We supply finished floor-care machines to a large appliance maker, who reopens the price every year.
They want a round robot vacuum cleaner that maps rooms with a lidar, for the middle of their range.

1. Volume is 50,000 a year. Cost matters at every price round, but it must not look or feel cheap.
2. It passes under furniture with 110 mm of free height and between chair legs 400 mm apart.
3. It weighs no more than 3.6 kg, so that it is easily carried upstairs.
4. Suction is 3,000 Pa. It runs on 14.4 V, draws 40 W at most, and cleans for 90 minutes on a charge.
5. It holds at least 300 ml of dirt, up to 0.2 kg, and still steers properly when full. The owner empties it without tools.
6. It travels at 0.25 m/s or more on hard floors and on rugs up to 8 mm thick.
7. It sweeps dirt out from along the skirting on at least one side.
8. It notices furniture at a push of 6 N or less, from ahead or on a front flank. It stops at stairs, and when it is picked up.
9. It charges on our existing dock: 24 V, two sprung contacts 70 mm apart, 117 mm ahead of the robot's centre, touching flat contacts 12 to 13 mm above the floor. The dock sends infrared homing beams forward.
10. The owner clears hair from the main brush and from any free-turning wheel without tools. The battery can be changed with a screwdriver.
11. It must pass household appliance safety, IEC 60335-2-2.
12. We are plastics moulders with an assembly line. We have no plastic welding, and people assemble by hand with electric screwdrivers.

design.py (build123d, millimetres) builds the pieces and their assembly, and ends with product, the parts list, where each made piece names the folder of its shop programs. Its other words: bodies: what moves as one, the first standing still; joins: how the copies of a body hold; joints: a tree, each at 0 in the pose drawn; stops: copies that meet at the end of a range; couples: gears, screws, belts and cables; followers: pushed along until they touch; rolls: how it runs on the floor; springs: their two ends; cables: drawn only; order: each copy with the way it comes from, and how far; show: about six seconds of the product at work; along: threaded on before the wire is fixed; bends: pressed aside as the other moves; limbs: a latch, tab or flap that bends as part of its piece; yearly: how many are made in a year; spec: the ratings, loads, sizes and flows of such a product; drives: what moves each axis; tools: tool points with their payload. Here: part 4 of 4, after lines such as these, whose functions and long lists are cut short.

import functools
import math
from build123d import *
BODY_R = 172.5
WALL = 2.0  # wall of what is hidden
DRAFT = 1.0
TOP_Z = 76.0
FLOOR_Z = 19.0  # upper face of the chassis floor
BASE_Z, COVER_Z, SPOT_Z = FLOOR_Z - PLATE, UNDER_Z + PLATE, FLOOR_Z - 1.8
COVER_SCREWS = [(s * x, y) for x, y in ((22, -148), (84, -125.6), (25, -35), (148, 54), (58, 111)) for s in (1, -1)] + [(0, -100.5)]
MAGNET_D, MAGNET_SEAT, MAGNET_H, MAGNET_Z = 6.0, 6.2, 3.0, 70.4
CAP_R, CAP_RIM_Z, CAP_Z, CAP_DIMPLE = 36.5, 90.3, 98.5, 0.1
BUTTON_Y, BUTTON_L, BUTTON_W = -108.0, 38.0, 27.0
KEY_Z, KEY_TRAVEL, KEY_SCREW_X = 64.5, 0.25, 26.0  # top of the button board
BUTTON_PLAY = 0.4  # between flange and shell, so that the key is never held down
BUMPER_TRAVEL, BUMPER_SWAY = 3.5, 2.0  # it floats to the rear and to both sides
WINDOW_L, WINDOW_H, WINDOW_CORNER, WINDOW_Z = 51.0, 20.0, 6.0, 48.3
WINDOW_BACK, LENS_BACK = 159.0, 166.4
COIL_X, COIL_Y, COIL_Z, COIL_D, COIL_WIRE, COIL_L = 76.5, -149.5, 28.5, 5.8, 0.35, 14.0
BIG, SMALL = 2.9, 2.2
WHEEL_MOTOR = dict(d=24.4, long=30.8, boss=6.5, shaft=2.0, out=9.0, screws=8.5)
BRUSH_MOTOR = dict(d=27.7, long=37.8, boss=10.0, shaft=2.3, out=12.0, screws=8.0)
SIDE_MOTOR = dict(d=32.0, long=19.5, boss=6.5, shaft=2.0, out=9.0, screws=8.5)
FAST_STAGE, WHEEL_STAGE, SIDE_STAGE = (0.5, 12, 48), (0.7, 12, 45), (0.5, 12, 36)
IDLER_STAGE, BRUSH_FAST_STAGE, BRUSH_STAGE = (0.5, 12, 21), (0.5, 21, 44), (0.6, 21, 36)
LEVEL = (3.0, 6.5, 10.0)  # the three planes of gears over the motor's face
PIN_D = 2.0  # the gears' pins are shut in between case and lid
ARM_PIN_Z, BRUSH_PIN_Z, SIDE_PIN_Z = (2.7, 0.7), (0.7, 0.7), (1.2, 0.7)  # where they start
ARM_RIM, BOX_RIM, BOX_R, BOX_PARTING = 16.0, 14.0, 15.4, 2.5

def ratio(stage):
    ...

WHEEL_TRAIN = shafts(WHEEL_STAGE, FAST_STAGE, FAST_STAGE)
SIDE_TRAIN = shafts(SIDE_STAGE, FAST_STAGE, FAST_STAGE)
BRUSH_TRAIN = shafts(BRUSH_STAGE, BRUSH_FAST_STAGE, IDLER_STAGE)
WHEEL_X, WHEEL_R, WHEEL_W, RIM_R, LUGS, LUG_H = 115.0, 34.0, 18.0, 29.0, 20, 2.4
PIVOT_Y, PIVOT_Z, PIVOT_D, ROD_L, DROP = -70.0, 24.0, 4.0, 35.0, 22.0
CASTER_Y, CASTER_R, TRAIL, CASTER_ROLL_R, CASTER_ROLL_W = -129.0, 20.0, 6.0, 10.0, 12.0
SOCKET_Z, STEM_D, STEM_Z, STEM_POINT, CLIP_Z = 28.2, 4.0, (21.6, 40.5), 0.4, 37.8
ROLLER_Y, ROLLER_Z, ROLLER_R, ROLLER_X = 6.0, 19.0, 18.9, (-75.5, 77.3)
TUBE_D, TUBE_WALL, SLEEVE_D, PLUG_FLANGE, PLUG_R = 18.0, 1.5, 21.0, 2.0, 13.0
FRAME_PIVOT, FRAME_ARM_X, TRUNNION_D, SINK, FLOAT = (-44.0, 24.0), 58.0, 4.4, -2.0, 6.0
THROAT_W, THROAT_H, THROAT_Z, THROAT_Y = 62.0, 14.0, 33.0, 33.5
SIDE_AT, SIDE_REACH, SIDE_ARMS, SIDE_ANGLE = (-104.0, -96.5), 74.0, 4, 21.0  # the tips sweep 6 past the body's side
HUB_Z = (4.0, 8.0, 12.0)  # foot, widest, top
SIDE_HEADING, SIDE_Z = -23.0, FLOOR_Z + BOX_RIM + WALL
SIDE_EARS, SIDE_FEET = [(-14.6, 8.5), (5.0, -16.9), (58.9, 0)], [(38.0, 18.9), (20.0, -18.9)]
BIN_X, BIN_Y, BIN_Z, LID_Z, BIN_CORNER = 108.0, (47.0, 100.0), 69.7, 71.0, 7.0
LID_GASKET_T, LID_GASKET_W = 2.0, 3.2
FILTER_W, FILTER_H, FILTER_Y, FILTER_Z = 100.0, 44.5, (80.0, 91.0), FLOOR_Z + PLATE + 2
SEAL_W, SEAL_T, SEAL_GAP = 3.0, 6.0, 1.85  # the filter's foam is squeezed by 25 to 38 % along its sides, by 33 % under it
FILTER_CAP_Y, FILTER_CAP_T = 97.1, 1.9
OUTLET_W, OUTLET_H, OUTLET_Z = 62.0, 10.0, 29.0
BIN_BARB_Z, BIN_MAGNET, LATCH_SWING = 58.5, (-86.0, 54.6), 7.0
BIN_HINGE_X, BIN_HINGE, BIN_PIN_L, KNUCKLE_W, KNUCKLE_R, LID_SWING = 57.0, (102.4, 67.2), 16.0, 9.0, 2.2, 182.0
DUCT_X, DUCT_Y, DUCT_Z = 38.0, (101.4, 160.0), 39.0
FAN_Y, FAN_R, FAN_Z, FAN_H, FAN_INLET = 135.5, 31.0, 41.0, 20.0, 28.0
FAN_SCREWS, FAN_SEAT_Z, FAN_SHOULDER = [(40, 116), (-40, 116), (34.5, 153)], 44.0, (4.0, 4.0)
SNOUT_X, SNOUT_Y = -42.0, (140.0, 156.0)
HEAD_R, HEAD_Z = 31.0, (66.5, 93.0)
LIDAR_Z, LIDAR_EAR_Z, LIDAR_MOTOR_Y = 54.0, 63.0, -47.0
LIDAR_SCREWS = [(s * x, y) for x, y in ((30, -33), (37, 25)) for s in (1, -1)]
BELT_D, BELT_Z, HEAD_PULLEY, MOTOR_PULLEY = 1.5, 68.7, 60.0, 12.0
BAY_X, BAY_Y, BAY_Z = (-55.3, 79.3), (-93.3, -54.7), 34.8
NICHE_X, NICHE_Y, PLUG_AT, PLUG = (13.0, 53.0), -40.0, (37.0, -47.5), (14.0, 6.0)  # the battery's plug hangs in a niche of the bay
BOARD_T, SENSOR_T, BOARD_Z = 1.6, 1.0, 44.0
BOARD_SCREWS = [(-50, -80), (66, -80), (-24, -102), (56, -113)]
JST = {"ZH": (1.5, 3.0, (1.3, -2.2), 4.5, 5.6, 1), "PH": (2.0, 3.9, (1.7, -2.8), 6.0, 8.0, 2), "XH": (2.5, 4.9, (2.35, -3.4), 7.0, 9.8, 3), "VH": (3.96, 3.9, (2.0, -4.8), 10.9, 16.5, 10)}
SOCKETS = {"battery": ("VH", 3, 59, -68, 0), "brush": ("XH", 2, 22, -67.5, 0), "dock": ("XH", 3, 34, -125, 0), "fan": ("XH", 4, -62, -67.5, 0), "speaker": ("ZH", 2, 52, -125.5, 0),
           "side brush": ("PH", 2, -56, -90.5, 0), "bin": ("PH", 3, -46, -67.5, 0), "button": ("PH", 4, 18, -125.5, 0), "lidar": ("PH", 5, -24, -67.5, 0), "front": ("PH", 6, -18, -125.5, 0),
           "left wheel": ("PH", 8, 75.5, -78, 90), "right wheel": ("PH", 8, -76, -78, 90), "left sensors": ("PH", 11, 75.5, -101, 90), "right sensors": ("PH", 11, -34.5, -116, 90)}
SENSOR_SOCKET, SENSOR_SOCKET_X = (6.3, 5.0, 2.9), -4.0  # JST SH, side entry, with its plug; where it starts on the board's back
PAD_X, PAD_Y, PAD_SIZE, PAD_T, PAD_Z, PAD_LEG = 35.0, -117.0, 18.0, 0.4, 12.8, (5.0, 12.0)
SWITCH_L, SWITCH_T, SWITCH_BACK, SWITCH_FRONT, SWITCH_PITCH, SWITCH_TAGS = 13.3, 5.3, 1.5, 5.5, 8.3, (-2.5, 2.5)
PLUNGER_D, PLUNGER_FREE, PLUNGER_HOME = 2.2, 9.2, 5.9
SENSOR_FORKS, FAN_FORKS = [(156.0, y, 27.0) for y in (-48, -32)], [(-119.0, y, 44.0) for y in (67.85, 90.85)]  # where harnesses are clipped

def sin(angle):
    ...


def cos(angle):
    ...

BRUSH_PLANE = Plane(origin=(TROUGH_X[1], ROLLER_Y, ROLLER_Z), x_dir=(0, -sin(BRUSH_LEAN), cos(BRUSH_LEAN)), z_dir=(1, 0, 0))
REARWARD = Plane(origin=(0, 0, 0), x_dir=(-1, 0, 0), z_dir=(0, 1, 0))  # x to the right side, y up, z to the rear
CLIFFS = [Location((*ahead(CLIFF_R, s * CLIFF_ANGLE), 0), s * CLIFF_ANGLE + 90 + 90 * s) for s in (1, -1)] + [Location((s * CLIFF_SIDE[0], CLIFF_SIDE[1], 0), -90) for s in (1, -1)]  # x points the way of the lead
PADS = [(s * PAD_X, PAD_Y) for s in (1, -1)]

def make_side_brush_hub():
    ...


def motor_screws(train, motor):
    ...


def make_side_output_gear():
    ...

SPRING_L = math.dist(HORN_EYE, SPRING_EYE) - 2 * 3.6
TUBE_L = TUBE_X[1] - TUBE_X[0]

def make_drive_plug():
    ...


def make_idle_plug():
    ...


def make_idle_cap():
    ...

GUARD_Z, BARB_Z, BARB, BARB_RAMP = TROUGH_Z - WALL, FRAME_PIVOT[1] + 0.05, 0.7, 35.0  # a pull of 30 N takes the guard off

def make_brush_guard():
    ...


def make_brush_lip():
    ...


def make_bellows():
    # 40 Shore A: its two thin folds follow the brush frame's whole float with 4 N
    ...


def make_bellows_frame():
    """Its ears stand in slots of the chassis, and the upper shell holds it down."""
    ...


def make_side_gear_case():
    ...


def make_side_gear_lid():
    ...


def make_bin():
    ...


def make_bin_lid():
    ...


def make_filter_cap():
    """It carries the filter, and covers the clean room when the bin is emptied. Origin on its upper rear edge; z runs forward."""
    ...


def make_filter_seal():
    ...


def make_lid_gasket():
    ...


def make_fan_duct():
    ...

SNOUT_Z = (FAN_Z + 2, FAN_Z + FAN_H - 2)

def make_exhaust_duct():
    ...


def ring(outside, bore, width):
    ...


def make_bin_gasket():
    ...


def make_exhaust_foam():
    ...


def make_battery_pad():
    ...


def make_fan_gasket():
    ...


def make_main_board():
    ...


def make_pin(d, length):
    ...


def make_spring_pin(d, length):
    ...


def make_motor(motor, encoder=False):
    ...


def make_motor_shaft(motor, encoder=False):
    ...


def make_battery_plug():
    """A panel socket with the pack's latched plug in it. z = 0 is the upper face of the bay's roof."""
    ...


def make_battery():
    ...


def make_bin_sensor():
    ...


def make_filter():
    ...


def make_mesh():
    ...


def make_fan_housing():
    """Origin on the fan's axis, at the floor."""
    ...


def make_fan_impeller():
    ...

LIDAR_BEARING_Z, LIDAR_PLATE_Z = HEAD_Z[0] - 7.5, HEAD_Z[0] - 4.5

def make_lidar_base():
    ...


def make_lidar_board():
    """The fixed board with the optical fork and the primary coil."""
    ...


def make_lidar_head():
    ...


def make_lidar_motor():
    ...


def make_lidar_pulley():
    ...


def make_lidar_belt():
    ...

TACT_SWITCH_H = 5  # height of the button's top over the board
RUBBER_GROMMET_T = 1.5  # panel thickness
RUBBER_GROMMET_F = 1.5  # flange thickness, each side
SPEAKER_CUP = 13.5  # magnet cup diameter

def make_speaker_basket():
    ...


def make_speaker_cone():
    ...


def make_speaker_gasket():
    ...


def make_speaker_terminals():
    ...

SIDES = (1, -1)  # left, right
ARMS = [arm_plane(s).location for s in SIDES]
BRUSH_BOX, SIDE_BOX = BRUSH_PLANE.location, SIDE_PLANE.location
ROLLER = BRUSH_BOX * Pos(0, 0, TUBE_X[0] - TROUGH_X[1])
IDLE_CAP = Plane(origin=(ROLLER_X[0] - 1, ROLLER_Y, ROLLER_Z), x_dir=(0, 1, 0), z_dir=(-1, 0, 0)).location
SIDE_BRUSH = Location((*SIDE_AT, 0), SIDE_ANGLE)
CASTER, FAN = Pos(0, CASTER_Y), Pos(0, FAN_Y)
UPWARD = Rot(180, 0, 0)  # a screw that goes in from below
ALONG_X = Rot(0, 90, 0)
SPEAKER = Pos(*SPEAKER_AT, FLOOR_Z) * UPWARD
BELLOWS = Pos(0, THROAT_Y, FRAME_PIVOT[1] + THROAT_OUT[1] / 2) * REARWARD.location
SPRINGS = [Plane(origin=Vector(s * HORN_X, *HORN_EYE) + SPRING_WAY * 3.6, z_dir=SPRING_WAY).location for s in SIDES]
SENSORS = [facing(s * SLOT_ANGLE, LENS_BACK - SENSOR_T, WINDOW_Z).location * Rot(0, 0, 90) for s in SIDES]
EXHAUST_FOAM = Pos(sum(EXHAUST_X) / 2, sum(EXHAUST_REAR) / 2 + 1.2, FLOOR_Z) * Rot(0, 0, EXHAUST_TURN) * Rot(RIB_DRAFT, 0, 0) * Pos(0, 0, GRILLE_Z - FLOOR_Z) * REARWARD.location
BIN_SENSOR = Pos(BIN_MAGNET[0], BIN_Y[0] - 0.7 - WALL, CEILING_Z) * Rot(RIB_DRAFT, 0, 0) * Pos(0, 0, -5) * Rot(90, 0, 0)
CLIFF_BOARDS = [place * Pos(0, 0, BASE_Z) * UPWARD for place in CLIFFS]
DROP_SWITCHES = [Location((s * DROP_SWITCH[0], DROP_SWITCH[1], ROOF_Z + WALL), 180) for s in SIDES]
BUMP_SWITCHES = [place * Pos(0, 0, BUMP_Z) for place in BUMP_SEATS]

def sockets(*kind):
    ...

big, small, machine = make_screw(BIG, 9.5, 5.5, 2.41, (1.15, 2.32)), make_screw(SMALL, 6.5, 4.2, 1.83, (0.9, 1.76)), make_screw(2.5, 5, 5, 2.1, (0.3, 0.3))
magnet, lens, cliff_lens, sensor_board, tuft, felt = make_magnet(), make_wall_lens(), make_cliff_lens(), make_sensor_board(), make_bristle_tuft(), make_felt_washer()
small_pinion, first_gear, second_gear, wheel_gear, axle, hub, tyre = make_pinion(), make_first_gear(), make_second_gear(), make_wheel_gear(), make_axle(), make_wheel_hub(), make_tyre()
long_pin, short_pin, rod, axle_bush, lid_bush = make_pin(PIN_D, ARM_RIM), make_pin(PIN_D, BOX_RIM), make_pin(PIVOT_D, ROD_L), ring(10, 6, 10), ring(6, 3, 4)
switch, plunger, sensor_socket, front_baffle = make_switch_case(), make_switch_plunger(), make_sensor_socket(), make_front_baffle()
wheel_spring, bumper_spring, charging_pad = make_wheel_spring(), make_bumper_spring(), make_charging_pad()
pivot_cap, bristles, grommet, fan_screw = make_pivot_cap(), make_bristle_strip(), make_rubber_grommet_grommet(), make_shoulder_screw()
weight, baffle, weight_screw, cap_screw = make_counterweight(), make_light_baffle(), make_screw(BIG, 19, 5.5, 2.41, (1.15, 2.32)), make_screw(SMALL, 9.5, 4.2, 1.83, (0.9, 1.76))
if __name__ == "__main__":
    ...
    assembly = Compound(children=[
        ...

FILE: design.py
        ROLLER * Pos(0, 0, TUBE_L) * make_drive_plug(),  # Drive plug-1
        ROLLER * UPWARD * make_idle_plug(),  # Idle plug-1
        ROLLER * Pos(0, 0, -9.5) * make_pin(3, 16),  # Roller pin-1
        *[ROLLER * Pos(0, 0, z) * felt for z in (TUBE_L + PLUG_FLANGE, -PLUG_FLANGE - 1)],  # Felt washer
        IDLE_CAP * make_idle_cap(),  # Idle cap-1
        IDLE_CAP * Pos(0, 0, 0.5) * ring(7, 4.6, 3),  # Idle bearing outer ring-1
        IDLE_CAP * Pos(0, 0, 0.5) * ring(4.3, 3, 3),  # Idle bearing inner ring-1
        Pos() * make_brush_guard(),  # Brush guard-1
        Pos(0, ROLLER_Y + 15.5, GUARD_Z) * make_brush_lip(),  # Brush lip-1
        BELLOWS * make_bellows(),  # Bellows-1
        BELLOWS * make_bellows_frame(),  # Bellows frame-1
        # side brush
        SIDE_BOX * make_side_gear_case(),  # Side gear case-1
        SIDE_BOX * make_side_gear_lid(),  # Side gear lid-1
        SIDE_BOX * Pos(SIDE_TRAIN[3], 0) * make_motor(SIDE_MOTOR),  # Side brush motor-1
        SIDE_BOX * Pos(SIDE_TRAIN[3], 0) * make_motor_shaft(SIDE_MOTOR),  # Side brush motor shaft-1
        *[SIDE_BOX * Pos(*at, WALL) * machine for at in motor_screws(SIDE_TRAIN, SIDE_MOTOR)],  # Motor screw
        SIDE_BOX * Pos(SIDE_TRAIN[3], 0) * small_pinion,  # Pinion-3
        *[SIDE_BOX * Pos(SIDE_TRAIN[2 - k], 0, LEVEL[k]) * first_gear for k in (0, 1)],  # First gear
        SIDE_BOX * Rot(0, 0, SIDE_HEADING - SIDE_ANGLE) * make_side_output_gear(),  # Side output gear-1
        *[SIDE_BOX * Pos(x, 0, z) * short_pin for x, z in zip(SIDE_TRAIN[1:], SIDE_PIN_Z)],  # Gear pin
        SIDE_BOX * Pos(0, 0, BOX_RIM) * ring(12, 8, 8),  # Side brush bush-1
        *[SIDE_BOX * Pos(*at, BOX_RIM + WALL) * small for at in SIDE_EARS],  # Lid screw
        SIDE_BRUSH * Pos(0, 0, HUB_Z[2]) * felt,  # Felt washer-3
        SIDE_BRUSH * make_side_brush_hub(),  # Side brush hub-1
        *[SIDE_BRUSH * Rot(0, 0, k * 360 / SIDE_ARMS) * tuft for k in range(SIDE_ARMS)],  # Bristle tuft
        SIDE_BRUSH * Pos(0, 0, 6) * UPWARD * small,  # Side brush screw-1
        # bin and air
        Pos() * make_bin(),  # Bin-1
        Pos() * make_bin_lid(),  # Bin lid-1
        Pos(0, 0, LID_Z - LID_GASKET_T) * make_lid_gasket(),  # Lid gasket-1
        *[Pos(s * BIN_HINGE_X - BIN_PIN_L / 2, *BIN_HINGE) * ALONG_X * make_spring_pin(PIN_D, BIN_PIN_L) for s in SIDES],  # Bin hinge pin
        Pos(0, 0, FILTER_Z) * make_filter(),  # Filter-1
        Pos(0, 0, FILTER_Z) * make_mesh(),  # Filter mesh-1
        Pos(0, (sum(FILTER_Y) - SEAL_T) / 2, FILTER_Z) * REARWARD.location * make_filter_seal(),  # Filter seal-1
        Pos(0, FILTER_CAP_Y, BIN_Z) * Rot(90, 0, 0) * make_filter_cap(),  # Filter cap-1
        Pos(BIN_MAGNET[0], BIN_MAGNET[1] - MAGNET_H / 2, LID_Z - MAGNET_D / 2) * REARWARD.location * magnet,  # Bin magnet-1
        BIN_SENSOR * make_bin_sensor(),  # Bin sensor-1
        Pos() * make_fan_duct(),  # Fan duct-1
        Pos(0, DUCT_Y[0], FLOOR_Z) * Rot(90 - DRAFT, 0, 0) * Pos(0, OUTLET_Z - FLOOR_Z) * make_bin_gasket(),  # Bin gasket-1
        FAN * Pos(0, 0, DUCT_Z) * make_fan_gasket(),  # Fan gasket-1
        FAN * make_fan_housing(),  # Fan housing-1
        FAN * make_fan_impeller(),  # Fan impeller-1
        *[Pos(*at, FAN_SEAT_Z + RUBBER_GROMMET_F + RUBBER_GROMMET_T) * grommet for at in FAN_SCREWS],  # Fan grommet
        *[Pos(*at, FAN_SEAT_Z + FAN_SHOULDER[1]) * fan_screw for at in FAN_SCREWS],  # Fan screw
        Pos() * make_exhaust_duct(),  # Exhaust duct-1
        EXHAUST_FOAM * make_exhaust_foam(),  # Exhaust foam-1
        # lidar
        Pos() * make_lidar_base(),  # Lidar base-1
        Pos() * make_lidar_board(),  # Lidar encoder board-1
        Pos() * make_lidar_head(),  # Lidar head-1
        Pos(0, 0, LIDAR_BEARING_Z) * ring(37, 29.1, 7),  # Lidar bearing outer ring-1
        Pos(0, 0, LIDAR_BEARING_Z) * ring(28.8, 25, 7),  # Lidar bearing inner ring-1
        Pos(0, LIDAR_MOTOR_Y, LIDAR_PLATE_Z) * make_lidar_motor(),  # Lidar motor-1
        Pos(0, LIDAR_MOTOR_Y, LIDAR_PLATE_Z) * make_lidar_pulley(),  # Lidar motor pulley-1
        Pos(0, 0, BELT_Z) * Rot(0, 0, -90) * make_lidar_belt(),  # Lidar belt-1
        *[Pos(*at, LIDAR_EAR_Z - 2.2) * UPWARD * big for at in LIDAR_SCREWS],  # Lidar screw
        # electrics
        Pos(0, 0, BOARD_Z) * make_main_board(),  # Main board-1
        *[Pos(*at, BOARD_Z + BOARD_T) * big for at in BOARD_SCREWS],  # Main board screw
        *sockets("VH", 3),  # Socket VH3
        *sockets("XH", 2),  # Socket XH2
        *sockets("XH", 3),  # Socket XH3
        *sockets("XH", 4),  # Socket XH4
        *sockets("ZH", 2),  # Socket ZH2
        *sockets("PH", 2),  # Socket PH2
        *sockets("PH", 3),  # Socket PH3
        *sockets("PH", 4),  # Socket PH4
        *sockets("PH", 5),  # Socket PH5
        *sockets("PH", 6),  # Socket PH6
        *sockets("PH", 8),  # Socket PH8
        *sockets("PH", 11),  # Socket PH11
        Pos(sum(BAY_X) / 2, sum(BAY_Y) / 2, COVER_Z) * make_battery(),  # Battery-1
        Pos(*PLUG_AT, BAY_Z + WALL) * make_battery_plug(),  # Battery plug-1
        Pos(sum(BAY_X) / 2, sum(BAY_Y) / 2 - 2, BAY_Z - 2) * make_battery_pad(),  # Battery pad-1
        *[place * cliff_lens for place in CLIFFS],  # Cliff lens
        *[place * sensor_board for place in CLIFF_BOARDS],  # Sensor board
        *[place * sensor_socket for place in SENSORS + CLIFF_BOARDS],  # Sensor socket
        *[place * Pos(0, 0, BASE_Z - SENSOR_T) * UPWARD * baffle for place in CLIFFS],  # Light baffle
        *[Pos(*at, PAD_Z) * charging_pad for at in PADS],  # Charging pad
        SPEAKER * make_speaker_basket(),  # Speaker basket-1
        SPEAKER * make_speaker_cone(),  # Speaker cone-1
        SPEAKER * make_speaker_gasket(),  # Speaker gasket-1
        SPEAKER * make_speaker_terminals(),  # Speaker terminals-1
    ])


# ---------------------------------------------------------------- product
def made(name, material, finish, **more):
    return {name: {"folder": name.lower().replace(" ", "_"), "material": material, "finish": finish, **more}}


def bought(name, sold_as, material, finish, grams, **more):
    return {name: {"bought": sold_as, "material": material, "finish": finish, "grams": grams, **more}}


def standard(sold_as, *names):
    return {name: {"bought": sold_as} for name in names}


def motor_pieces(name, sold_as, motor, grams, shaft_grams):
    holes = [{"male": False, "d": 2.5, "pitch": 0.45, "from": [0, y, 0], "to": [0, y, -3.8]} for y in (motor["screws"], -motor["screws"])]
    return bought(name, sold_as, "steel", "zinc steel", grams, threads=holes) | bought(name + " shaft", sold_as, "steel", "steel", shaft_grams)


def copies(name, *numbers):
    """copies("Pin", 4) are Pin-1 to Pin-4, copies("Pin", 3, 4) are Pin-3 and Pin-4."""
    first, last = numbers if len(numbers) == 2 else (1, numbers[0])
    return [f"{name}-{k}" for k in range(first, last + 1)]


def at(place, x=0, y=0, z=0):
    return [round(v, 3) for v in (place * Pos(x, y, z)).position]


def hinge(name, on, point, axis, limits=None, **more):
    return {"name": name, "type": "hinge", "on": on, "moves": name, "at": list(point), "axis": list(axis), **({"range": limits} if limits else {}), **more}


def slide(name, on, point, axis, limits, **more):
    return {"name": name, "type": "slide", "on": on, "moves": name, "at": list(point), "axis": list(axis), "range": limits, **more}


def mesh(follows, drive, stage, *between):
    return {"follows": follows, "drive": drive, "ratio": -ratio(stage), "between": list(between)}


def put(names, way, travel=40, **more):
    return {"put": [names] if isinstance(names, str) else list(names), "from": list(way), "travel": travel, **more}


def first(*names):
    return {"put": list(names)}


def group(name, *steps):
    return {"group": name, "steps": list(steps)}


WHITE, GREY, BLACK, NATURAL = "#f2f1f2 plastic", "#c9cacc plastic", "#232325 plastic", "#e9e6da plastic"
POM, GF = "acetal (POM)", "PA6-GF30"
UP, DOWN, LEFT, RIGHT, FRONT, REAR = (0, 0, 1), (0, 0, -1), (1, 0, 0), (-1, 0, 0), (0, -1, 0), (0, 1, 0)
WHEEL_MOTOR_NAME = "brushed DC motor 370, 12 V, 6000 rpm, 0.02 N m stall, knurled shaft, with Hall encoder and suppression capacitors"
LIDAR_NAME = "triangulating lidar scanner, 360 degrees, 8 m, 5 V 2 W, with 300 motor, belt and optical encoder"
FAN_NAME = "brushless DC motor with blower wheel, scroll, controller and Hall speed encoder, 14.4 V 24 W, 26000 rpm, 3000 Pa"
SWITCH_NAME = "sealed subminiature switch, sliding contacts, long-stroke pin plunger (2.5 mm overtravel, 1.5 N), 13 x 7 x 5, 0.1 A"
KEY_NAME = "tactile switch 6 x 6 x 5, surface mount, 1.6 N"
SPEAKER_NAME = "small loudspeaker 28 x 5, 8 ohm, 0.5 W"
SOCKET_KINDS = sorted({socket[:2] for socket in SOCKETS.values()})
BUSH = ("sintered bronze SINT-A50, oil-soaked", "bronze, brass-coloured")

pieces = {}
for entry in [
    *[made(name, "PC-ABS", WHITE) for name in ("Upper shell", "Top panel", "Lidar cap", "Bumper")],
    *[made(name, "ABS", WHITE) for name in ("Lower band", "Button")],
    made("Chassis", "PC-ABS V0", GREY), made("Bottom cover", "PC-ABS V0", WHITE),  # they enclose the battery
    *[made(name, "ABS", GREY) for name in ("Fan duct", "Exhaust duct", "Brush guard", "Bellows frame", "Filter cap")], *[made(name, GF, GREY) for name in ("Left wheel housing", "Right wheel housing")],
    made("Trim strip", "ABS", "#a3a3a6 plastic"),
    made("Front window", "PC", "#151413 plastic"), made("Wall lens", "PC", "#3a3b3b plastic"), made("Cliff lens", "PC", "#151413 plastic"),
    *[made(name, GF, "#55575b plastic") for name in ("Left arm", "Right arm", "Left arm lid", "Right arm lid", "Brush frame", "Brush gear case", "Brush gear lid", "Side gear case", "Side gear lid")],
    *[made(name, POM, NATURAL) for name in ("Pinion", "Brush pinion", "First gear", "Second gear", "Wheel gear", "Idler gear", "Brush gear", "Brush output gear", "Side output gear", "Pivot cap")],
    *[made(name, POM, GREY) for name in ("Caster fork", "Idle cap")], *[made(name, "PA6", GREY) for name in ("Drive plug", "Idle plug")],
    made("Caster roller", POM, BLACK), made("Wheel hub", "ABS", BLACK), made("Side brush hub", "PA6", "#4a4a48 plastic"),
    made("Tyre", "rubber NR", "black rubber"), made("Blade sleeve", "rubber NR", "#e2501e rubber"), made("Bellows", "silicone", "grey rubber"), made("Brush lip", "rubber EPDM", "grey rubber"),
    made("Roller tube", "aluminium 6063-T6", "aluminium"), made("Axle", "free-cutting steel 11SMnPb30", "steel"), made("Caster stem", "cold-heading steel C10C", "zinc steel"),
    made("Bin", "PC", "clear"), made("Bin lid", "PC", "clear"),
    *[made(name, "foam", "dark grey foam") for name in ("Bin gasket", "Lid gasket", "Filter seal", "Fan gasket", "Exhaust foam", "Battery pad")], *[made(name, "foam", "black foam") for name in ("Light baffle", "Front baffle")],
    made("Counterweight", "sintered steel", "blackened steel"),
    made("Felt washer", "felt", "grey felt"),
    made("Wheel spring", "spring steel", "steel"), made("Bumper spring", "spring steel", "steel"),
    made("Leaf spring", "stainless spring steel 301", "stainless steel", flexible=True), made("Charging pad", "brass C260", "nickel"),
    *[made(name, "FR4", "green") for name in ("Main board", "Button board", "Front board", "Sensor board")],
    standard("TAPPING 2.9x9.5", "Shell screw", "Cover screw", "Floor screw", "Gear case screw", "Pivot screw", "Lidar screw", "Main board screw"),
    standard("TAPPING 2.2x6.5", "Button board screw", "Leaf screw", "Lid screw", "Side brush screw"),
    standard("TAPPING 2.2x9.5", "Cap screw", "Band screw"), standard("TAPPING 2.9x19", "Counterweight screw"),
    bought("Fan screw", "shoulder screw for plastics 2.9 x 8, shoulder 4 x 4, washer head 8", "steel", "zinc steel", 1.1,
           threads=[{"male": True, "d": BIG, "pitch": -1.3, "from": [0, 0, -FAN_SHOULDER[1]], "to": [0, 0, -FAN_SHOULDER[1] - 8]}]),
    standard("ISO7045 M2.5x5", "Motor screw"),  # with a thread-locking patch
    standard("MAGNET 6x3", "Panel magnet", "Shell magnet", "Bin magnet"), bought("Caster clip", "grip ring for a 4 mm caster stem, spring wire 0.45, 4.6 outside", "spring steel", "steel", 0.02, flexible=True),
    standard("ISO2338 2x16", "Arm gear pin"), standard("ISO2338 2x14", "Gear pin"), standard("ISO2338 4x35", "Arm rod"),
    bought("Caster pin", "steel pin 3 x 18, knurled at one end", "steel", "zinc steel", 1), bought("Roller pin", "steel pin 3 x 16, knurled at one end", "steel", "zinc steel", 0.9),
    standard("BEARING 6800", "Drive bearing outer ring", "Drive bearing inner ring"), standard("BEARING 683", "Idle bearing outer ring", "Idle bearing inner ring"),
    bought("Axle bush", "sintered bronze bush 6 x 10 x 10", *BUSH, 3.3), bought("Lid bush", "sintered bronze bush 3 x 6 x 4", *BUSH, 0.6), bought("Side brush bush", "sintered bronze bush 8 x 12 x 8", *BUSH, 3.3),
    bought("Bin hinge pin", "coiled spring pin ISO 8751 2 x 16, light duty", "stainless spring steel 301", "steel", 0.15),
    bought("Idler bush", "sintered bronze bush 2 x 5 x 3", *BUSH, 0.33),
    motor_pieces("Wheel motor", WHEEL_MOTOR_NAME, WHEEL_MOTOR, 53, 2), bought("Wheel encoder", WHEEL_MOTOR_NAME, "FR4", "green", 3),
    motor_pieces("Brush motor", "small brushed DC motor 385, 12 V, 9500 rpm, knurled shaft, with suppression capacitors", BRUSH_MOTOR, 75, 0.5),
    motor_pieces("Side brush motor", "flat brushed DC motor 500, 12 V, 7000 rpm, 0.01 N m stall, knurled shaft, with suppression capacitors", SIDE_MOTOR, 45, 0.3),
    bought("Lidar base", LIDAR_NAME, "PC", BLACK, 45), bought("Lidar encoder board", LIDAR_NAME, "FR4", "green", 14), bought("Lidar head", LIDAR_NAME, "PC", "#2b2b2b plastic", 66),
    bought("Lidar bearing outer ring", LIDAR_NAME, "steel", "steel", 14), bought("Lidar bearing inner ring", LIDAR_NAME, "steel", "steel", 8),
    bought("Lidar motor", LIDAR_NAME, "steel", "zinc steel", 22), bought("Lidar motor pulley", LIDAR_NAME, "acetal", NATURAL, 1), bought("Lidar belt", LIDAR_NAME, "rubber", "black rubber", 0.5, flexible=True),
    bought("Fan housing", FAN_NAME, "PBT", BLACK, 125), bought("Fan impeller", FAN_NAME, "PBT", NATURAL, 25),
    bought("Fan grommet", "rubber grommet for a 6 mm hole, 6 x 4, 1.5 mm panel", "rubber", "black rubber", 0.23, flexible=True),
    bought("Battery", "lithium-ion battery pack, four 18650 cells, 14.4 V 2.6 Ah, with protection board and thermistor", "lithium-ion cells in a PVC sleeve", "#e0b820 plastic", 200),
    bought("Battery plug", "panel socket with latched, keyed plug, 3 pins at 3.96 mm, 10 A a pin", "pa6", BLACK, 1.6),
    *[bought(name, SWITCH_NAME, "pbt", "black plastic", 0.65) for name in ("Bumper switch", "Drop switch")],
    *[bought(name + " plunger", SWITCH_NAME, "pom", "grey plastic", 0.03) for name in ("Bumper switch", "Drop switch")],
    bought("Tactile switch", KEY_NAME, "pa6", "black plastic", 0.25), bought("Tactile switch plunger", KEY_NAME, "pom", "grey plastic", 0.034),
    *[bought(f"Socket {family}{pins}", f"JST {family} header with keyed plug, {pins} pins, {JST[family][-1]} A a pin", "pa6", NATURAL, round(0.04 * JST[family][0] ** 2 * pins, 2)) for family, pins in SOCKET_KINDS],
    bought("Sensor socket", "JST SH side-entry header with keyed plug, 3 pins, 1 A a pin", "pa6", NATURAL, 0.1),
    bought("Speaker basket", SPEAKER_NAME, "zinc steel", "zinc steel", 5.2), bought("Speaker cone", SPEAKER_NAME, "paper or polyester film", "black", 0.16, flexible=True),
    bought("Speaker gasket", SPEAKER_NAME, "grey board", "grey", 0.08), bought("Speaker terminals", SPEAKER_NAME, "epoxy board with solder pads", "green", 0.03),
    bought("Bin sensor", "potted Hall switch 12 x 7 x 3, 3.3 V, omnipolar, operates at 4.5 mT or less", "pbt", BLACK, 0.6),
    bought("Filter", "pleated HEPA filter panel 100 x 44.5 x 10", "filter paper", "white paper", 14), bought("Filter mesh", "nylon pre-filter mesh in a frame, 100 x 44.5", "pa6", GREY, 3),
    bought("Bristle strip", "strip brush, nylon bristles fused into a T-root, 149 x 8.6", "nylon bristles", "black plastic", 2.5, flexible=True),
    bought("Bristle tuft", "tuft of nylon bristles with a fused root, 69 long, heat-set to droop 11", "nylon bristles", "#54534f plastic", 0.5, flexible=True),
]:
    pieces |= entry

bodies = {
    "frame": ["Chassis-1"],
    "top panel": ["Top panel-1", *copies("Panel magnet", 4)],
    "bin": ["Bin-1", "Filter-1", "Filter mesh-1", "Filter seal-1", "Filter cap-1", *copies("Bin hinge pin", 2)], "bin lid": ["Bin lid-1", "Lid gasket-1", "Bin magnet-1"],
    "button": ["Button-1"], "key": ["Tactile switch plunger-1"],
    "bumper": ["Bumper-1", "Lower band-1", *copies("Band screw", 4), "Front window-1", "Front board-1", *copies("Front baffle", 3),
               *copies("Wall lens", 2), *copies("Sensor board", 2), *copies("Sensor socket", 2), *copies("Light baffle", 2)],
    "caster": ["Caster fork-1", "Caster stem-1", "Caster pin-1", "Caster clip-1"], "caster roller": ["Caster roller-1"],
    "brush frame": ["Brush frame-1", "Brush gear case-1", "Brush gear lid-1", "Brush motor-1", *copies("Motor screw", 5, 6), *copies("Gear pin", 2), "Drive bearing outer ring-1",
                    *copies("Lid screw", 7, 9), *copies("Gear case screw", 2), "Idle cap-1", "Idle bearing outer ring-1", "Brush guard-1", "Brush lip-1"],
    "main brush": ["Roller tube-1", "Blade sleeve-1", *copies("Bristle strip", 2), "Drive plug-1", "Idle plug-1", "Roller pin-1", *copies("Felt washer", 2), "Brush output gear-1",
                   "Drive bearing inner ring-1", "Idle bearing inner ring-1"],
    "brush gear": ["Brush gear-1"], "brush idler": ["Idler gear-1", "Idler bush-1"], "brush rotor": ["Brush motor shaft-1", "Brush pinion-1"],
    "side brush": ["Side output gear-1", "Side brush hub-1", *copies("Bristle tuft", SIDE_ARMS), "Side brush screw-1", "Felt washer-3"],
    "side second gear": ["First gear-4"], "side first gear": ["First gear-3"], "side rotor": ["Side brush motor shaft-1", "Pinion-3"],
    "lidar": ["Lidar head-1", "Lidar bearing inner ring-1"], "lidar rotor": ["Lidar motor pulley-1"], "fan": ["Fan impeller-1"],
}
BIN_OUT = {"top panel": 130, "bin": 62}
limbs = [{"name": "bin latch", "of": "Bin lid-1", "box": [[-7, BIN_Y[0] - 4, BIN_BARB_Z - 5], [7, BIN_Y[0] - 0.3, LID_Z - 0.1]], "at": [0, BIN_Y[0] - 3.3, LID_Z - 0.1], "axis": list(RIGHT),
          "range": [0, LATCH_SWING], "after": BIN_OUT}]
joints = [
    slide("top panel", "frame", (0, 0, TOP_Z), UP, [0, 130], loose=True),  # four pairs of magnets hold it down
    slide("bin", "frame", (0, sum(BIN_Y) / 2, BIN_Z), UP, [0, 62], loose=True, after={"top panel": 130}),
    hinge("bin lid", "bin", (0, *BIN_HINGE), RIGHT, [0, LID_SWING], holds_by=["Bin lid-1", "Bin-1"], after=BIN_OUT | {"bin latch": LATCH_SWING}),
    slide("button", "frame", (0, BUTTON_Y, TOP_Z), DOWN, [-BUTTON_PLAY, KEY_TRAVEL]),
    slide("key", "frame", (0, BUTTON_Y, KEY_Z + TACT_SWITCH_H), DOWN, [0, KEY_TRAVEL]),
    slide("bumper", "frame", (0, -BODY_R, WINDOW_Z), REAR, [0, BUMPER_TRAVEL]),  # it also sways by BUMPER_SWAY, so that a touch on a flank closes that side's switch
    hinge("caster", "frame", at(CASTER, z=SOCKET_Z), UP),
    hinge("caster roller", "caster", at(CASTER, 0, TRAIL, CASTER_ROLL_R), LEFT),
    hinge("brush frame", "frame", (0, *FRAME_PIVOT), LEFT, [SINK, FLOAT], holds_by="load", lifted=True),  # the roller rides on the floor; only the way below 0 needs a dip or the robot lifted
    hinge("main brush", "brush frame", (0, ROLLER_Y, ROLLER_Z), LEFT),
    *[hinge(name, "brush frame", at(BRUSH_BOX, x, 0, LEVEL[0]), LEFT) for name, x in zip(("brush gear", "brush idler", "brush rotor"), BRUSH_TRAIN[1:])],
    *[hinge(name, "frame", at(SIDE_BOX, x, 0, LEVEL[2]), UP) for name, x in zip(("side brush", "side second gear", "side first gear", "side rotor"), SIDE_TRAIN)],
    hinge("lidar", "frame", (0, 0, HEAD_Z[0]), UP),
    hinge("lidar rotor", "frame", (0, LIDAR_MOTOR_Y, LIDAR_PLATE_Z), UP),
    hinge("fan", "frame", at(FAN, z=FAN_Z + FAN_H), UP),
]
couples = [
    mesh("brush gear", "main brush", BRUSH_STAGE, "Brush gear-1", "Brush output gear-1"),
    mesh("brush idler", "brush gear", BRUSH_FAST_STAGE, "Idler gear-1", "Brush gear-1"),
    mesh("brush rotor", "brush idler", IDLER_STAGE, "Brush pinion-1", "Idler gear-1"),
    mesh("side second gear", "side brush", SIDE_STAGE, "First gear-4", "Side output gear-1"),
    mesh("side first gear", "side second gear", FAST_STAGE, "First gear-3", "First gear-4"),
    mesh("side rotor", "side first gear", FAST_STAGE, "Pinion-3", "First gear-3"),
    {"follows": "lidar rotor", "drive": "lidar", "between": ["Lidar motor pulley-1", "Lidar head-1"], "belt": "Lidar belt-1"},
]
drives = [
    {"joint": "main brush", "by": ["Brush motor-1", "Brush motor shaft-1"], "rated": 0.042, "peak": 0.12, "speed": 7600},
    {"joint": "side brush", "by": ["Side brush motor-1", "Side brush motor shaft-1"], "rated": 0.05, "peak": 0.2, "speed": 800},
    {"joint": "lidar", "by": ["Lidar motor-1", "Lidar motor pulley-1"], "rated": 0.0025, "peak": 0.01, "speed": 1800},
    {"joint": "fan", "by": ["Fan housing-1", "Fan impeller-1"], "rated": 0.0066, "peak": 0.02, "speed": 156000},
]
stops = [
    {"joint": "bumper", "at": 0, "between": ["Bumper-1", "Upper shell-1"]}, {"joint": "bumper", "at": 0, "between": ["Lower band-1", "Chassis-1"]},
    {"joint": "bumper", "at": BUMPER_TRAVEL, "between": ["Bumper-1", "Chassis-1"]},
    {"joint": "brush frame", "at": SINK, "between": ["Brush frame-1", "Chassis-1"]},
    {"joint": "brush frame", "at": FLOAT, "between": ["Brush frame-1", "Upper shell-1"]},
    {"joint": "bin lid", "at": LID_SWING, "between": ["Bin lid-1", "Bin-1"]},
    {"joint": "button", "at": -BUTTON_PLAY, "between": ["Button-1", "Upper shell-1"]},
]
followers = [{"joint": "key", "between": ["Tactile switch plunger-1", "Button-1"], "toward": -1}]
springs = []
# Tyres and blade sleeve are stretched on, not pressed, and the bellows' cuff is stretched over the bead of the moving throat
joins = [
    ["Trim strip-1", "Upper shell-1", "glue"], ["Bin sensor-1", "Upper shell-1", "glue"], ["Tactile switch-1", "Button board-1", "solder"],
    *[[name, "Top panel-1", "glue"] for name in copies("Panel magnet", 4)], *[[name, "Upper shell-1", "glue"] for name in copies("Shell magnet", 4)],
    ["Front window-1", "Bumper-1", "glue"], ["Front board-1", "Front window-1", "glue"], *[[name, "Front board-1", "glue"] for name in copies("Front baffle", 3)],
    ["Caster stem-1", "Caster fork-1", "press"], ["Caster pin-1", "Caster fork-1", "press"], ["Idler bush-1", "Idler gear-1", "press"], ["Bellows-1", "Bellows frame-1", "press"],
    ["Brush pinion-1", "Brush motor shaft-1", "press"], *[[name, "Brush gear case-1", "press"] for name in (*copies("Gear pin", 2), "Drive bearing outer ring-1")],
    ["Drive bearing inner ring-1", "Brush output gear-1", "press"], ["Idle bearing outer ring-1", "Idle cap-1", "press"], ["Idle bearing inner ring-1", "Roller pin-1", "press"],
    *[[name, "Roller tube-1", "glue"] for name in ("Drive plug-1", "Idle plug-1")], ["Blade sleeve-1", "Roller tube-1", "press"], ["Roller pin-1", "Idle plug-1", "press"],
    *[[name, "Blade sleeve-1", "glue"] for name in copies("Bristle strip", 2)], ["Felt washer-1", "Drive plug-1", "glue"], ["Felt washer-2", "Idle plug-1", "glue"],
    ["Brush guard-1", "Brush frame-1", "snap"], ["Brush lip-1", "Brush guard-1", "glue"],
    ["Pinion-3", "Side brush motor shaft-1", "press"], *[[name, "Side gear case-1", "press"] for name in copies("Gear pin", 3, 4)], ["Side brush bush-1", "Side gear lid-1", "press"],
    *[["Side brush hub-1", name, "overmould"] for name in copies("Bristle tuft", SIDE_ARMS)], ["Felt washer-3", "Side brush hub-1", "glue"],
    *[[name, "Bin-1", "press"] for name in copies("Bin hinge pin", 2)], ["Filter cap-1", "Bin-1", "snap"], *[[f"Filter {name}-1", "Filter-1", "glue"] for name in ("cap", "mesh", "seal")],
    ["Bin magnet-1", "Bin lid-1", "glue"], ["Lid gasket-1", "Bin lid-1", "glue"], ["Battery plug-1", "Chassis-1", "snap"],
    ["Bin gasket-1", "Fan duct-1", "glue"], ["Fan gasket-1", "Fan duct-1", "glue"], ["Exhaust foam-1", "Exhaust duct-1", "glue"],
    *[[name, "Chassis-1", "glue"] for name in ("Speaker gasket-1", "Battery pad-1", *copies("Charging pad", 2), *copies("Cliff lens", 4))],
    *[[f"Sensor board-{k + 2}", f"Cliff lens-{k}", "glue"] for k in range(1, 5)], *[[f"Light baffle-{k}", f"Sensor board-{k}", "glue"] for k in range(1, 7)],
    *[[f"Sensor socket-{k}", f"Sensor board-{k}", "solder"] for k in range(1, 7)],
]
SOCKET_COPIES = [name for family, pins in SOCKET_KINDS for name in copies(f"Socket {family}{pins}", sum(s[:2] == (family, pins) for s in SOCKETS.values()))]
joins += [[name, "Main board-1", "solder"] for name in SOCKET_COPIES]
SWITCH_PARTS = ("", " plunger")
order = []

for k, (side, hand, arm) in enumerate(zip(SIDES, ("left", "right"), ARMS), 1):
    case, lid, housing = f"{hand.title()} arm-1", f"{hand.title()} arm lid-1", f"{hand.title()} wheel housing-1"
    motor, shaft, encoder_copy, pinion_copy = f"Wheel motor-{k}", f"Wheel motor shaft-{k}", f"Wheel encoder-{k}", f"Pinion-{k}"
    pins, lid_screws, held_by = copies("Arm gear pin", 2 * k - 1, 2 * k), copies("Lid screw", 3 * k - 2, 3 * k), copies("Motor screw", 2 * k - 1, 2 * k)
    outward, inward = (side, 0, 0), (-side, 0, 0)
    bodies |= {
        f"{hand} arm": [case, lid, motor, encoder_copy, f"Axle bush-{k}", f"Lid bush-{k}", *pins, *lid_screws, *held_by],
        f"{hand} wheel": [f"Wheel hub-{k}", f"Tyre-{k}", f"Axle-{k}", f"Wheel gear-{k}"],
        f"{hand} second gear": [f"Second gear-{k}"], f"{hand} first gear": [f"First gear-{k}"], f"{hand} rotor": [shaft, pinion_copy],
        f"{hand} drop switch": [f"Drop switch plunger-{k}"], f"{hand} bumper switch": [f"Bumper switch plunger-{k}"],
    }
    joints += [  # the robot's weight holds the arm on its upper stop, against the spring
        hinge(f"{hand} arm", "frame", (side * WHEEL_X, PIVOT_Y, PIVOT_Z), RIGHT, [0, DROP], lifted=True, **({"after": {"side brush": 41}} if side < 0 else {})),  # the right wheel drops at any angle of the side brush, and bends a tuft aside
        hinge(f"{hand} wheel", f"{hand} arm", (side * WHEEL_X, 0, WHEEL_R), LEFT),
        *[hinge(f"{hand} {name}", f"{hand} arm", at(arm, x, 0, LEVEL[1]), LEFT) for name, x in zip(("second gear", "first gear", "rotor"), WHEEL_TRAIN[1:])],
        *[slide(f"{hand} {name} switch", "frame", at(place, 0, PLUNGER_FREE, SWITCH_T / 2), -Plane(place).y_dir, [0, round(PLUNGER_FREE - PLUNGER_HOME, 1)])
          for name, place in (("drop", DROP_SWITCHES[k - 1]), ("bumper", BUMP_SWITCHES[k - 1]))],
    ]
    couples += [
        mesh(f"{hand} second gear", f"{hand} wheel", WHEEL_STAGE, f"Second gear-{k}", f"Wheel gear-{k}"),
        mesh(f"{hand} first gear", f"{hand} second gear", FAST_STAGE, f"First gear-{k}", f"Second gear-{k}"),
        mesh(f"{hand} rotor", f"{hand} first gear", FAST_STAGE, pinion_copy, f"First gear-{k}"),
    ]
    drives.append({"joint": f"{hand} wheel", "by": [motor, shaft], "rated": 0.14, "peak": 0.75, "speed": 510})
    stops += [{"joint": f"{hand} arm", "at": angle, "between": [case, housing]} for angle in (0, DROP)]
    followers += [{"joint": f"{hand} drop switch", "between": [f"Drop switch plunger-{k}", case], "toward": -1},
                  {"joint": f"{hand} bumper switch", "between": [f"Bumper switch plunger-{k}", "Bumper-1"], "toward": -1}]
    springs += [{"copy": f"Wheel spring-{k}", "from": [f"{hand} arm", at(SPRINGS[k - 1])], "to": ["frame", at(SPRINGS[k - 1], z=SPRING_L)]},
                {"copy": f"Bumper spring-{k}", "from": ["bumper", [side * COIL_X, COIL_Y, COIL_Z]], "to": ["frame", [side * COIL_X, COIL_Y + COIL_L, COIL_Z]]}]
    joins += [[a, b, "press"] for a, b in [(f"Axle bush-{k}", case), (f"Lid bush-{k}", lid), *[(pin, case) for pin in pins], (pinion_copy, shaft), (f"Wheel gear-{k}", f"Axle-{k}"),
                                           (f"Wheel hub-{k}", f"Axle-{k}"), (f"Tyre-{k}", f"Wheel hub-{k}"), (f"Arm rod-{k}", housing), (f"Drop switch-{k}", housing)]]
    joins += [[f"Wall lens-{k}", "Bumper-1", "glue"], [f"Sensor board-{k}", f"Wall lens-{k}", "glue"], [f"Bumper switch-{k}", "Chassis-1", "snap"]]
    order += [
        group(f"{hand} axle", first(f"Axle-{k}"), put(f"Wheel gear-{k}", outward)),
        group(f"{hand} lid", first(lid), put(f"Lid bush-{k}", inward)),
        group(f"{hand} wheel", first(f"Wheel hub-{k}"), put(f"Tyre-{k}", outward)),
        group(f"{hand} arm", first(case), put([f"Axle bush-{k}", *pins], outward), put([motor, shaft, encoder_copy], inward), put(held_by, outward), put(pinion_copy, outward),
              put(f"First gear-{k}", outward), put(f"Second gear-{k}", outward), put(f"@{hand} axle", outward), put(f"@{hand} lid", outward), put(lid_screws, outward), put(f"@{hand} wheel", inward)),
        group(f"{hand} module", first(housing), put(f"@{hand} arm", DOWN, 80), put(f"Arm rod-{k}", inward, 45), put([f"Drop switch{name}-{k}" for name in SWITCH_PARTS], UP), put(f"Wheel spring-{k}", UP)),
    ]

LIDAR_COPIES = [f"Lidar {name}-1" for name in ("base", "encoder board", "head", "bearing outer ring", "bearing inner ring", "motor", "motor pulley", "belt")]
order += [
    group("caster", first("Caster fork-1"), put("Caster stem-1", DOWN), put("Caster roller-1", DOWN), put("Caster pin-1", LEFT)),
    group("idler", first("Idler gear-1"), put("Idler bush-1", LEFT)),
    group("brush drive", first("Brush gear case-1"), put(copies("Gear pin", 2), LEFT), put(["Drive bearing outer ring-1", "Drive bearing inner ring-1"], LEFT), put(["Brush motor-1", "Brush motor shaft-1"], RIGHT),
          put(copies("Motor screw", 5, 6), LEFT), put("Brush pinion-1", LEFT), put("@idler", LEFT), put("Brush gear-1", LEFT), put("Brush output gear-1", LEFT),
          put("Brush gear lid-1", LEFT), put(copies("Lid screw", 7, 9), LEFT)),
    group("bellows", first("Bellows frame-1"), put("Bellows-1", FRONT)),
    group("brush module", first("Brush frame-1"), put("@brush drive", LEFT, 60), put(copies("Gear case screw", 2), LEFT), put("@bellows", REAR)),
    group("idle cap", first("Idle cap-1"), put(["Idle bearing outer ring-1", "Idle bearing inner ring-1"], LEFT)),
    group("roller", first("Roller tube-1"), put("Blade sleeve-1", LEFT, 160), put("Bristle strip-1", BRUSH_PLANE.x_dir), put("Bristle strip-2", -BRUSH_PLANE.x_dir), put("Drive plug-1", LEFT), put("Idle plug-1", RIGHT),
          put("Roller pin-1", RIGHT), put("Felt washer-1", LEFT), put("Felt washer-2", RIGHT), put("@idle cap", RIGHT)),
    group("guard", first("Brush guard-1"), put("Brush lip-1", DOWN)),
    group("side lid", first("Side gear lid-1"), put("Side brush bush-1", UP)),
    group("side drive", first("Side gear case-1"), put(copies("Gear pin", 3, 4), DOWN), put(["Side brush motor-1", "Side brush motor shaft-1"], UP), put(copies("Motor screw", 7, 8), DOWN), put("Pinion-3", DOWN),
          put("First gear-3", DOWN), put("First gear-4", DOWN), put("Side output gear-1", DOWN), put("@side lid", DOWN), put(copies("Lid screw", 10, 12), DOWN)),
    group("side brush", first(*copies("Bristle tuft", SIDE_ARMS)), put("Side brush hub-1", UP), put("Felt washer-3", UP)),
    group("fan duct", first("Fan duct-1"), put("Bin gasket-1", FRONT), put("Fan gasket-1", UP)),
    group("fan", first("Fan housing-1", "Fan impeller-1"), put(copies("Fan grommet", 3), UP, in_place="opened")),  # they are squeezed into their holes
    group("exhaust", first("Exhaust duct-1"), put("Exhaust foam-1", REAR)),
    group("main board", first("Main board-1"), put(SOCKET_COPIES, UP)),
    group("button board", first("Button board-1"), put(["Tactile switch-1", "Tactile switch plunger-1"], UP)),
    *[group(f"sensor board {k}", first(f"Sensor board-{k}"), put(f"Sensor socket-{k}", -Plane(place).z_dir), put(f"Light baffle-{k}", Plane(place).z_dir)) for k, place in enumerate(SENSORS + CLIFF_BOARDS, 1)],
    *[group(f"cliff sensor {k}", first(f"Cliff lens-{k}"), put(f"@sensor board {k + 2}", UP)) for k in range(1, 5)],
    group("front board", first("Front board-1"), put(copies("Front baffle", 3), FRONT)),
    group("bumper", first("Bumper-1"), put("Front window-1", REAR), put("@front board", REAR),
          *[put(name, -Plane(place).z_dir) for k, place in enumerate(SENSORS, 1) for name in (f"Wall lens-{k}", f"@sensor board {k}")]),
    group("shell", first("Upper shell-1"), put(["Trim strip-1", *copies("Shell magnet", 4)], UP), put("Lidar cap-1", UP), put(copies("Cap screw", 4), DOWN, 60), put("Bin sensor-1", DOWN, 60),
          put("Button-1", DOWN, 60), put("@button board", DOWN, 60), put(copies("Button board screw", 2), DOWN, 60), put(LIDAR_COPIES, DOWN, 80), put(copies("Lidar screw", 4), DOWN, 60)),
    group("bin lid", first("Bin lid-1"), put(["Bin magnet-1", "Lid gasket-1"], DOWN)),
    group("filter", first("Filter-1"), put("Filter mesh-1", FRONT), put("Filter cap-1", UP), put("Filter seal-1", DOWN, 60)),
    group("bin", first("Bin-1"), put("@filter", UP, 60), put("@bin lid", UP), put("Bin hinge pin-1", LEFT), put("Bin hinge pin-2", RIGHT)),
    group("top panel", first("Top panel-1"), put(copies("Panel magnet", 4), DOWN)),
    # Each socket is drawn with its plug, which goes in later with the harness; the side brush hub is moulded round its tufts
    first("Chassis-1"),
    put("@caster", DOWN), put("Caster clip-1", UP, 10, in_place="opened"),
    put(["@left module"], UP, 80), put(["@right module"], UP, 80), put(copies("Floor screw", 6), DOWN),
    *[put(f"@cliff sensor {k}", DOWN) for k in range(1, 5)], put([*copies("Charging pad", 2), "Battery pad-1"], DOWN), put([f"Speaker {name}-1" for name in ("basket", "cone", "gasket", "terminals")], UP, 60),
    put("@fan duct", UP, 60), put("@exhaust", UP, 60), put(copies("Floor screw", 7, 11), DOWN),
    {"put": ["@fan"], "path": [[3.2, 0, 0], [0, 0, 60]]}, put(copies("Fan screw", 3), UP),
    put("@brush module", UP, 80), put(copies("Pivot cap", 2), UP, 60), put(copies("Pivot screw", 2), UP, 60),
    put("@side drive", UP, 70), put(copies("Floor screw", 12, 13), DOWN),
    put("Battery plug-1", UP), put("@main board", UP), put(copies("Main board screw", 4), UP),
    put(copies("Counterweight", 2), UP), put(copies("Counterweight screw", 4), UP),
    *[put([f"Bumper switch{name}-{k}" for name in SWITCH_PARTS], UP, 60) for k in (1, 2)], put(copies("Bumper spring", 2), FRONT), put("Leaf spring-1", UP, 60), put("Leaf screw-1", UP, 60),
    put("@bumper", FRONT, 170), put("Lower band-1", DOWN), put(copies("Band screw", 4), DOWN),  # the band's studs now hold the bumper in against its springs
    put("@shell", UP, 80), put(copies("Shell screw", 8), DOWN, 60),
    put("Battery-1", DOWN), put("Bottom cover-1", DOWN), put(copies("Cover screw", len(COVER_SCREWS)), DOWN),
    {"put": ["@roller"], "path": [[-6.3, 0, 0], [0, 0, -50]]}, put("@guard", DOWN),
    put("@side brush", DOWN), put("Side brush screw-1", DOWN),
    put("@bin", UP, 70), put("@top panel", UP),
]


RED, DARK = "red plastic", "black plastic"
CORES = [RED, DARK, "yellow plastic", "blue plastic", "white plastic", "green plastic"]


def bundle(start, leaving, across, count, d, way, body, *tails):
    """Wires that follow the way side by side. A tail is its points and its last heading: one for all wires, or one each."""
    shared = len(tails) == 1
    points = [Vector(start), *map(Vector, way), *map(Vector, tails[0][:-1] if shared else ())]
    headings = [Vector(leaving), *[b - a for a, b in zip(points, points[2:])], Vector(tails[0][-1]) if shared else points[-1] - points[-2]]
    sections = []
    for point, heading in zip(points, headings):
        across -= heading.normalized() * across.dot(heading.normalized())
        sections.append(Plane(point, across, heading).location)
    wires, radius = [], 0.52 * d / sin(180 / count)
    for k in range(count):
        *own, heading = tails[0][-1:] if shared else tails[k]
        run = [at(section * Rot(0, 0, 360 * k / count), radius) for section in sections] + [list(point) for point in own]
        wires.append({"d": d, "finish": CORES[k], "through": [["frame", run[0], list(leaving)], *[["frame", point] for point in run[1:-1]], [body, run[-1], list(heading)]]})
    return wires


def harness(socket, *run, lane=0.0):
    """A bundle that rises from a plug of the main board."""
    family, _, x, y, turn = SOCKETS[socket]
    across = Vector(cos(turn), sin(turn), 0)
    return bundle(Vector(x, y, BOARD_Z + BOARD_T + JST[family][4]) + across * lane, UP, across, *run)


def sensor_lead(place):
    """The last point of a sensor board's lead, and its heading into the plug."""
    x, z = SENSOR_SOCKET_X + SENSOR_SOCKET[0], -SENSOR_SOCKET[2] / 2
    return [at(place, x, 0, z), tuple(-Plane(place).x_dir)]


def switch_tags(place):
    return [at(place, x, -SWITCH_BACK - 2.6, SWITCH_T / 2 + 0.6) for x in SWITCH_TAGS]


def terminal(box, train, motor, side):
    return at(box, train[-1], side * motor["d"] / 3, -motor["long"] - 4.4)


# Rails:
#   PACK   14.4 V (11.6 to 16.8), 6.5 A peak with all drives at their limits, through 10 A plugs and a 7 A fuse.
#          The dock's pads bring 24 V; the charger gives the pack 0.8 A, and its timer ends the charge after 4.4 hours.
#   VBAT   PACK behind the main switch, a transistor. The button or the dock turns it on and the controller holds it;
#          after a long press, or idle off the dock, the controller lets go, and the board draws nothing from the pack.
#   +5V    1.5 A, from the step-down converter: amplifier, 3.3 V regulator, and the lidar through a switch
#   +3V3   0.6 A, from the regulator: controller, radio module, gyroscope, encoders, bin sensor, infrared receivers, and all infrared lamps through a switch that pulses them.
#          Each receiver is read with its lamp on and off; the difference is free of daylight, and none at a cliff sensor counts as a drop.
# Loads and inputs, each with its socket and harness, one wire to a contact:
#   wheel motors (0.9 A limit each) on a bridge each, their encoders and drop switches at the controller: "left wheel", "right wheel"
#   main brush motor (2 A limit) on a bridge: "brush"; side brush motor (0.33 A limit) on a bridge: "side brush"
#   fan (1.7 A behind a 2.5 A fuse, own controller; speed input, tachometer): "fan"; lidar (5 V 0.4 A; its motor on a low-side switch; data): "lidar"
#   cliff and wall sensors, bumper switches: "left sensors", "right sensors"; dock receivers and obstacle pair: "front"
#   power, start and stop button with its lamp: "button"; speaker on the amplifier: "speaker"; bin sensor: "bin"
# The pack is unplugged from below, in its niche; the harnesses to the upper shell have loops, so that it lifts far enough to unplug them.
# The button and the drop switches stop all drives through the controller; there are no brakes.
cables = [
    *harness("battery", 3, 1.7, [(57.8, -65.5, 66.4), (54.2, -60.6, 68.1), (49, -55, 64.8), (41, -50, 57.5), (37.5, -48, 49.5)], "frame", [(*PLUG_AT, 41.6), DOWN]),
    *bundle((*PLUG_AT, 25), DOWN, Vector(LEFT), 3, 1.7, [(35.2, -47.2, 20.7), (30, -46.2, 19.1), (23.5, -45.8, 19.8), (18.2, -49, 22.4)], "frame", [(17, -55.7, 24), FRONT]),
    *harness("brush", 2, 1.3, [(22, -65.3, 60.3), (22, -59.5, 62.3), (22, -53, 58.8), (22, -46, 50), (24, -35, 47.5)], "brush frame",
             [(31, -27.5, 46.6), terminal(BRUSH_BOX, BRUSH_TRAIN, BRUSH_MOTOR, 1), LEFT], [(29, -25.5, 50), (35.5, -18, 55.5), terminal(BRUSH_BOX, BRUSH_TRAIN, BRUSH_MOTOR, -1), (0.6, 0.8, 0)]),
    *harness("side brush", 2, 1.2, [(-56.4, -91.8, 60), (-58.2, -95.8, 64)], "frame",
             [(-60.7, -101.3, 63.5), terminal(SIDE_BOX, SIDE_TRAIN, SIDE_MOTOR, -1), DOWN], [(-63.5, -103, 66), (-67.6, -115, 66.5), (-69.2, -121, 64), terminal(SIDE_BOX, SIDE_TRAIN, SIDE_MOTOR, 1), DOWN]),
    *harness("fan", 4, 1.1, [(-62.5, -65, 60.8), (-64, -56, 63.3), (-76, -10, 62), (-86, 24, 62), (-100, 37, 63), (-113, 43, 60), (-118.5, 54, 48.5), *FAN_FORKS, (-116, 101, 47.5), (-104, 109, 57), (-80, 113, 63), (-50, 122, 67), (-32, 133, 66.5)],
             "frame", [(-16, FAN_Y, 66.4), LEFT]),
    *harness("lidar", 5, 0.9, [(-24.5, -69.8, 58.8), (-25, -78, 61.5), (-22, -91, 61.5), (-13, -96, 61.5), (-6, -88, 61.5), (-10, -74, 62), (-18.5, -61, 61.5), (-21.5, -46, 59), (-19.5, -36, 57.5)], "frame", [(-17, -29.2, 57.5), (0.35, 0.94, 0)]),
    *harness("bin", 3, 0.8, [(-46, -69.5, 58.8), (-44, -76, 61.5), (-37, -79, 62), (-33, -72, 62.5), (-39, -61, 63), (-50, -52, 63.5), (-70, -12, 66), (-84, 26, 66.2)], "frame", [(BIN_MAGNET[0], 41.4, 66.2), REAR]),
    *harness("front", 6, 0.8, [(-17.6, -127.4, 58.4), (-15.2, -133, 60), (-9.5, -139, 56), (-2.5, -147, 49.8)], "bumper", [(0, SENSOR_T - WINDOW_BACK, WINDOW_Z), FRONT]),
    *harness("button", 4, 0.8, [(19, -123.7, 57.5), (24, -119, 58.5), (36, -113, 58), (42, -102, 58), (33, -93, 58), (18, -98, 58), (9, -110, 59.5), (0, -114, 61.4)], "frame", [(-10, -114, 62), RIGHT]),
    *harness("speaker", 2, 0.9, [(53.7, -125.5, 56.5), (60, -125, 59.5), (84, -112, 51), (97, -93.5, 36)], "frame", *[[at(SPEAKER, s * SPEAKER_CUP / 10, -8.9, -3.9), DOWN] for s in (-1, 1)]),
    *harness("dock", 2, 1.3, [(33, -125.8, 59.2), (28, -129.3, 61.4), (21.5, -133.5, 56.2), (19.5, -134, 46), (19.5, -131, 39.5)], "frame",
             [(24, -126.5, 35.5), (32, -126, 32), (PAD_X, PAD_Y - 9.6, PAD_Z + PAD_LEG[1]), DOWN],
             [(12, -123.5, 37), (0, -121, 37), (-20, -121, 36.5), (-32, -125.3, 32), (-PAD_X, PAD_Y - 9.6, PAD_Z + PAD_LEG[1]), DOWN]),
]
for k, (side, hand) in enumerate(zip(SIDES, ("left", "right"))):
    m = lambda *points: [(side * x, y, z) for x, y, z in points]
    way = [(77.3, -101, 58), (84, -101, 60), (104, -99, 54)] if side > 0 else [(35.8, -116, 58), (41.5, -115.5, 61.5), (57, -113.5, 61.5), (82, -111, 59), (103, -108, 50)]
    rise = lambda lane: m(*[(x, y + lane * (1, 0.8, 0.45, 0.4, 0.4)[n], z) for n, (x, y, z) in enumerate(way)])
    to_switch = rise(-3)[:2] + m((94, -107, 53), (98.5, -116, 41)) if side > 0 else rise(-3)[:4] + m((95, -115.5, 50), (99.8, -118.6, 39))
    to_front = m((75.7, -110.8, 58), (76.5, -118, 59), (77, -125, 50), (72, -126, 39.5), (60, -126, 32), (50, -130, 27)) if side > 0 else \
        m((35.6, -124.8, 57.6), (39.5, -126.8, 58), (42.3, -128.3, 50), (42.3, -128.3, 35), (45, -131, 27.5))
    front_cliff, side_cliff, wall = CLIFF_BOARDS[k], CLIFF_BOARDS[k + 2], SENSORS[k]
    tags = sorted(switch_tags(DROP_SWITCHES[k]), key=lambda tag: abs(tag[0]))
    cables += [
        *harness(f"{hand} wheel", 6, 0.9, m((75, -76.5, 59.8), (73, -67.5, 62.5), (69.5, -59.5, 58), (69.5, -56.5, 49), (76.5, -57, 43)), f"{hand} arm", m((87.3, -57.6, 42.5), (1, 0, 0)), lane=-2),
        *harness(f"{hand} wheel", 2, 0.8, m((77, -70.5, 59), (83, -62.5, 65), (95, -50.5, 64.5), (108, -45.5, 63)), "frame",
                 [tags[0], *m((1, 0, -0.1))], [*m((118, -42.6, 62.6)), tags[1], *m((0.8, -0.6, 0))], lane=6),
        *harness(f"{hand} sensors", 3, 0.8, rise(8) + m((122, -95, 43), (138, -83, 32), (150.5, -68, 27.5), *SENSOR_FORKS, (156, -26, 25), (156, -21, 20.2)), "frame", sensor_lead(side_cliff), lane=8),
        *harness(f"{hand} sensors", 3, 0.8, rise(2) + m((122, -98, 54), (136, -87, 60)) + [at(wall, 13.5, side * 4, -3.5), at(wall, 8.5, side * 0.5, -1.8)], "bumper", sensor_lead(wall), lane=2),
        *harness(f"{hand} sensors", 2, 0.8, to_switch, "frame", *[[tag, DOWN] for tag in switch_tags(BUMP_SWITCHES[k])], lane=-3),
        *harness(f"{hand} sensors", 3, 0.8, to_front + [at(front_cliff, 6.6, side * -3.2, -6.6), at(front_cliff, 6, side * -0.5, -3.2)], "frame", sensor_lead(front_cliff), lane=-8),
    ]

SWEEP = {"side brush": 720, "main brush": 1440, "lidar": 720, "fan": 3600}
product = {
    "name": "Lidar robot vacuum cleaner",
    "yearly": 50000,
    "pieces": pieces, "bodies": bodies, "joins": joins, "joints": joints, "limbs": limbs, "stops": stops, "couples": couples, "followers": followers, "springs": springs, "drives": drives, "cables": cables, "order": order,
    "bends": [["Leaf spring-1", "Bumper-1"], ["Bellows-1", "Brush frame-1"], *[[tuft_copy, "Tyre-2"] for tuft_copy in copies("Bristle tuft", SIDE_ARMS)]],
    "rolls": {"along": list(FRONT), "wheels": [["left wheel", "Tyre-1"], ["right wheel", "Tyre-2"], ["caster roller", "Caster roller-1"]]},
    "tools": [{"on": "Bin-1", "at": [0, sum(BIN_Y) / 2, 40], "payload_kg": 0.2}],
    "show": [
        {"move": {"button": KEY_TRAVEL}, "seconds": 0.2},
        {"move": {"button": 0, "lidar": 180}, "seconds": 0.4},
        {"move": {"roll": 300, **SWEEP}, "seconds": 2, "steady": True},
        {"move": {"bumper": BUMPER_TRAVEL, "lidar": 810}, "seconds": 0.3},
        {"move": {"bumper": 0, "brush frame": FLOAT, "lidar": 900}, "seconds": 0.3},
        {"move": {"roll": 0, "brush frame": 0, **{name: 2 * turn for name, turn in SWEEP.items()}}, "seconds": 2, "steady": True},
        {"move": {"top panel": BIN_OUT["top panel"]}, "seconds": 0.6},
        {"move": {"bin": BIN_OUT["bin"]}, "seconds": 0.5},
        {"move": {"bin latch": LATCH_SWING}, "seconds": 0.2},
        {"move": {"bin lid": 110}, "seconds": 0.5},
    ],
    "spec": {"size": [2 * BODY_R, None, CAP_Z], "grams": 3200, "volts": 14.4, "watts": 40, "run_hours": 1.5,
             "flows": [{"of": "air", "bar": 0.03, "in": [0, THROAT_Y - 3, THROAT_Z], "out": [SNOUT_X + 2, sum(SNOUT_Y) / 2, sum(SNOUT_Z) / 2]}]},
}
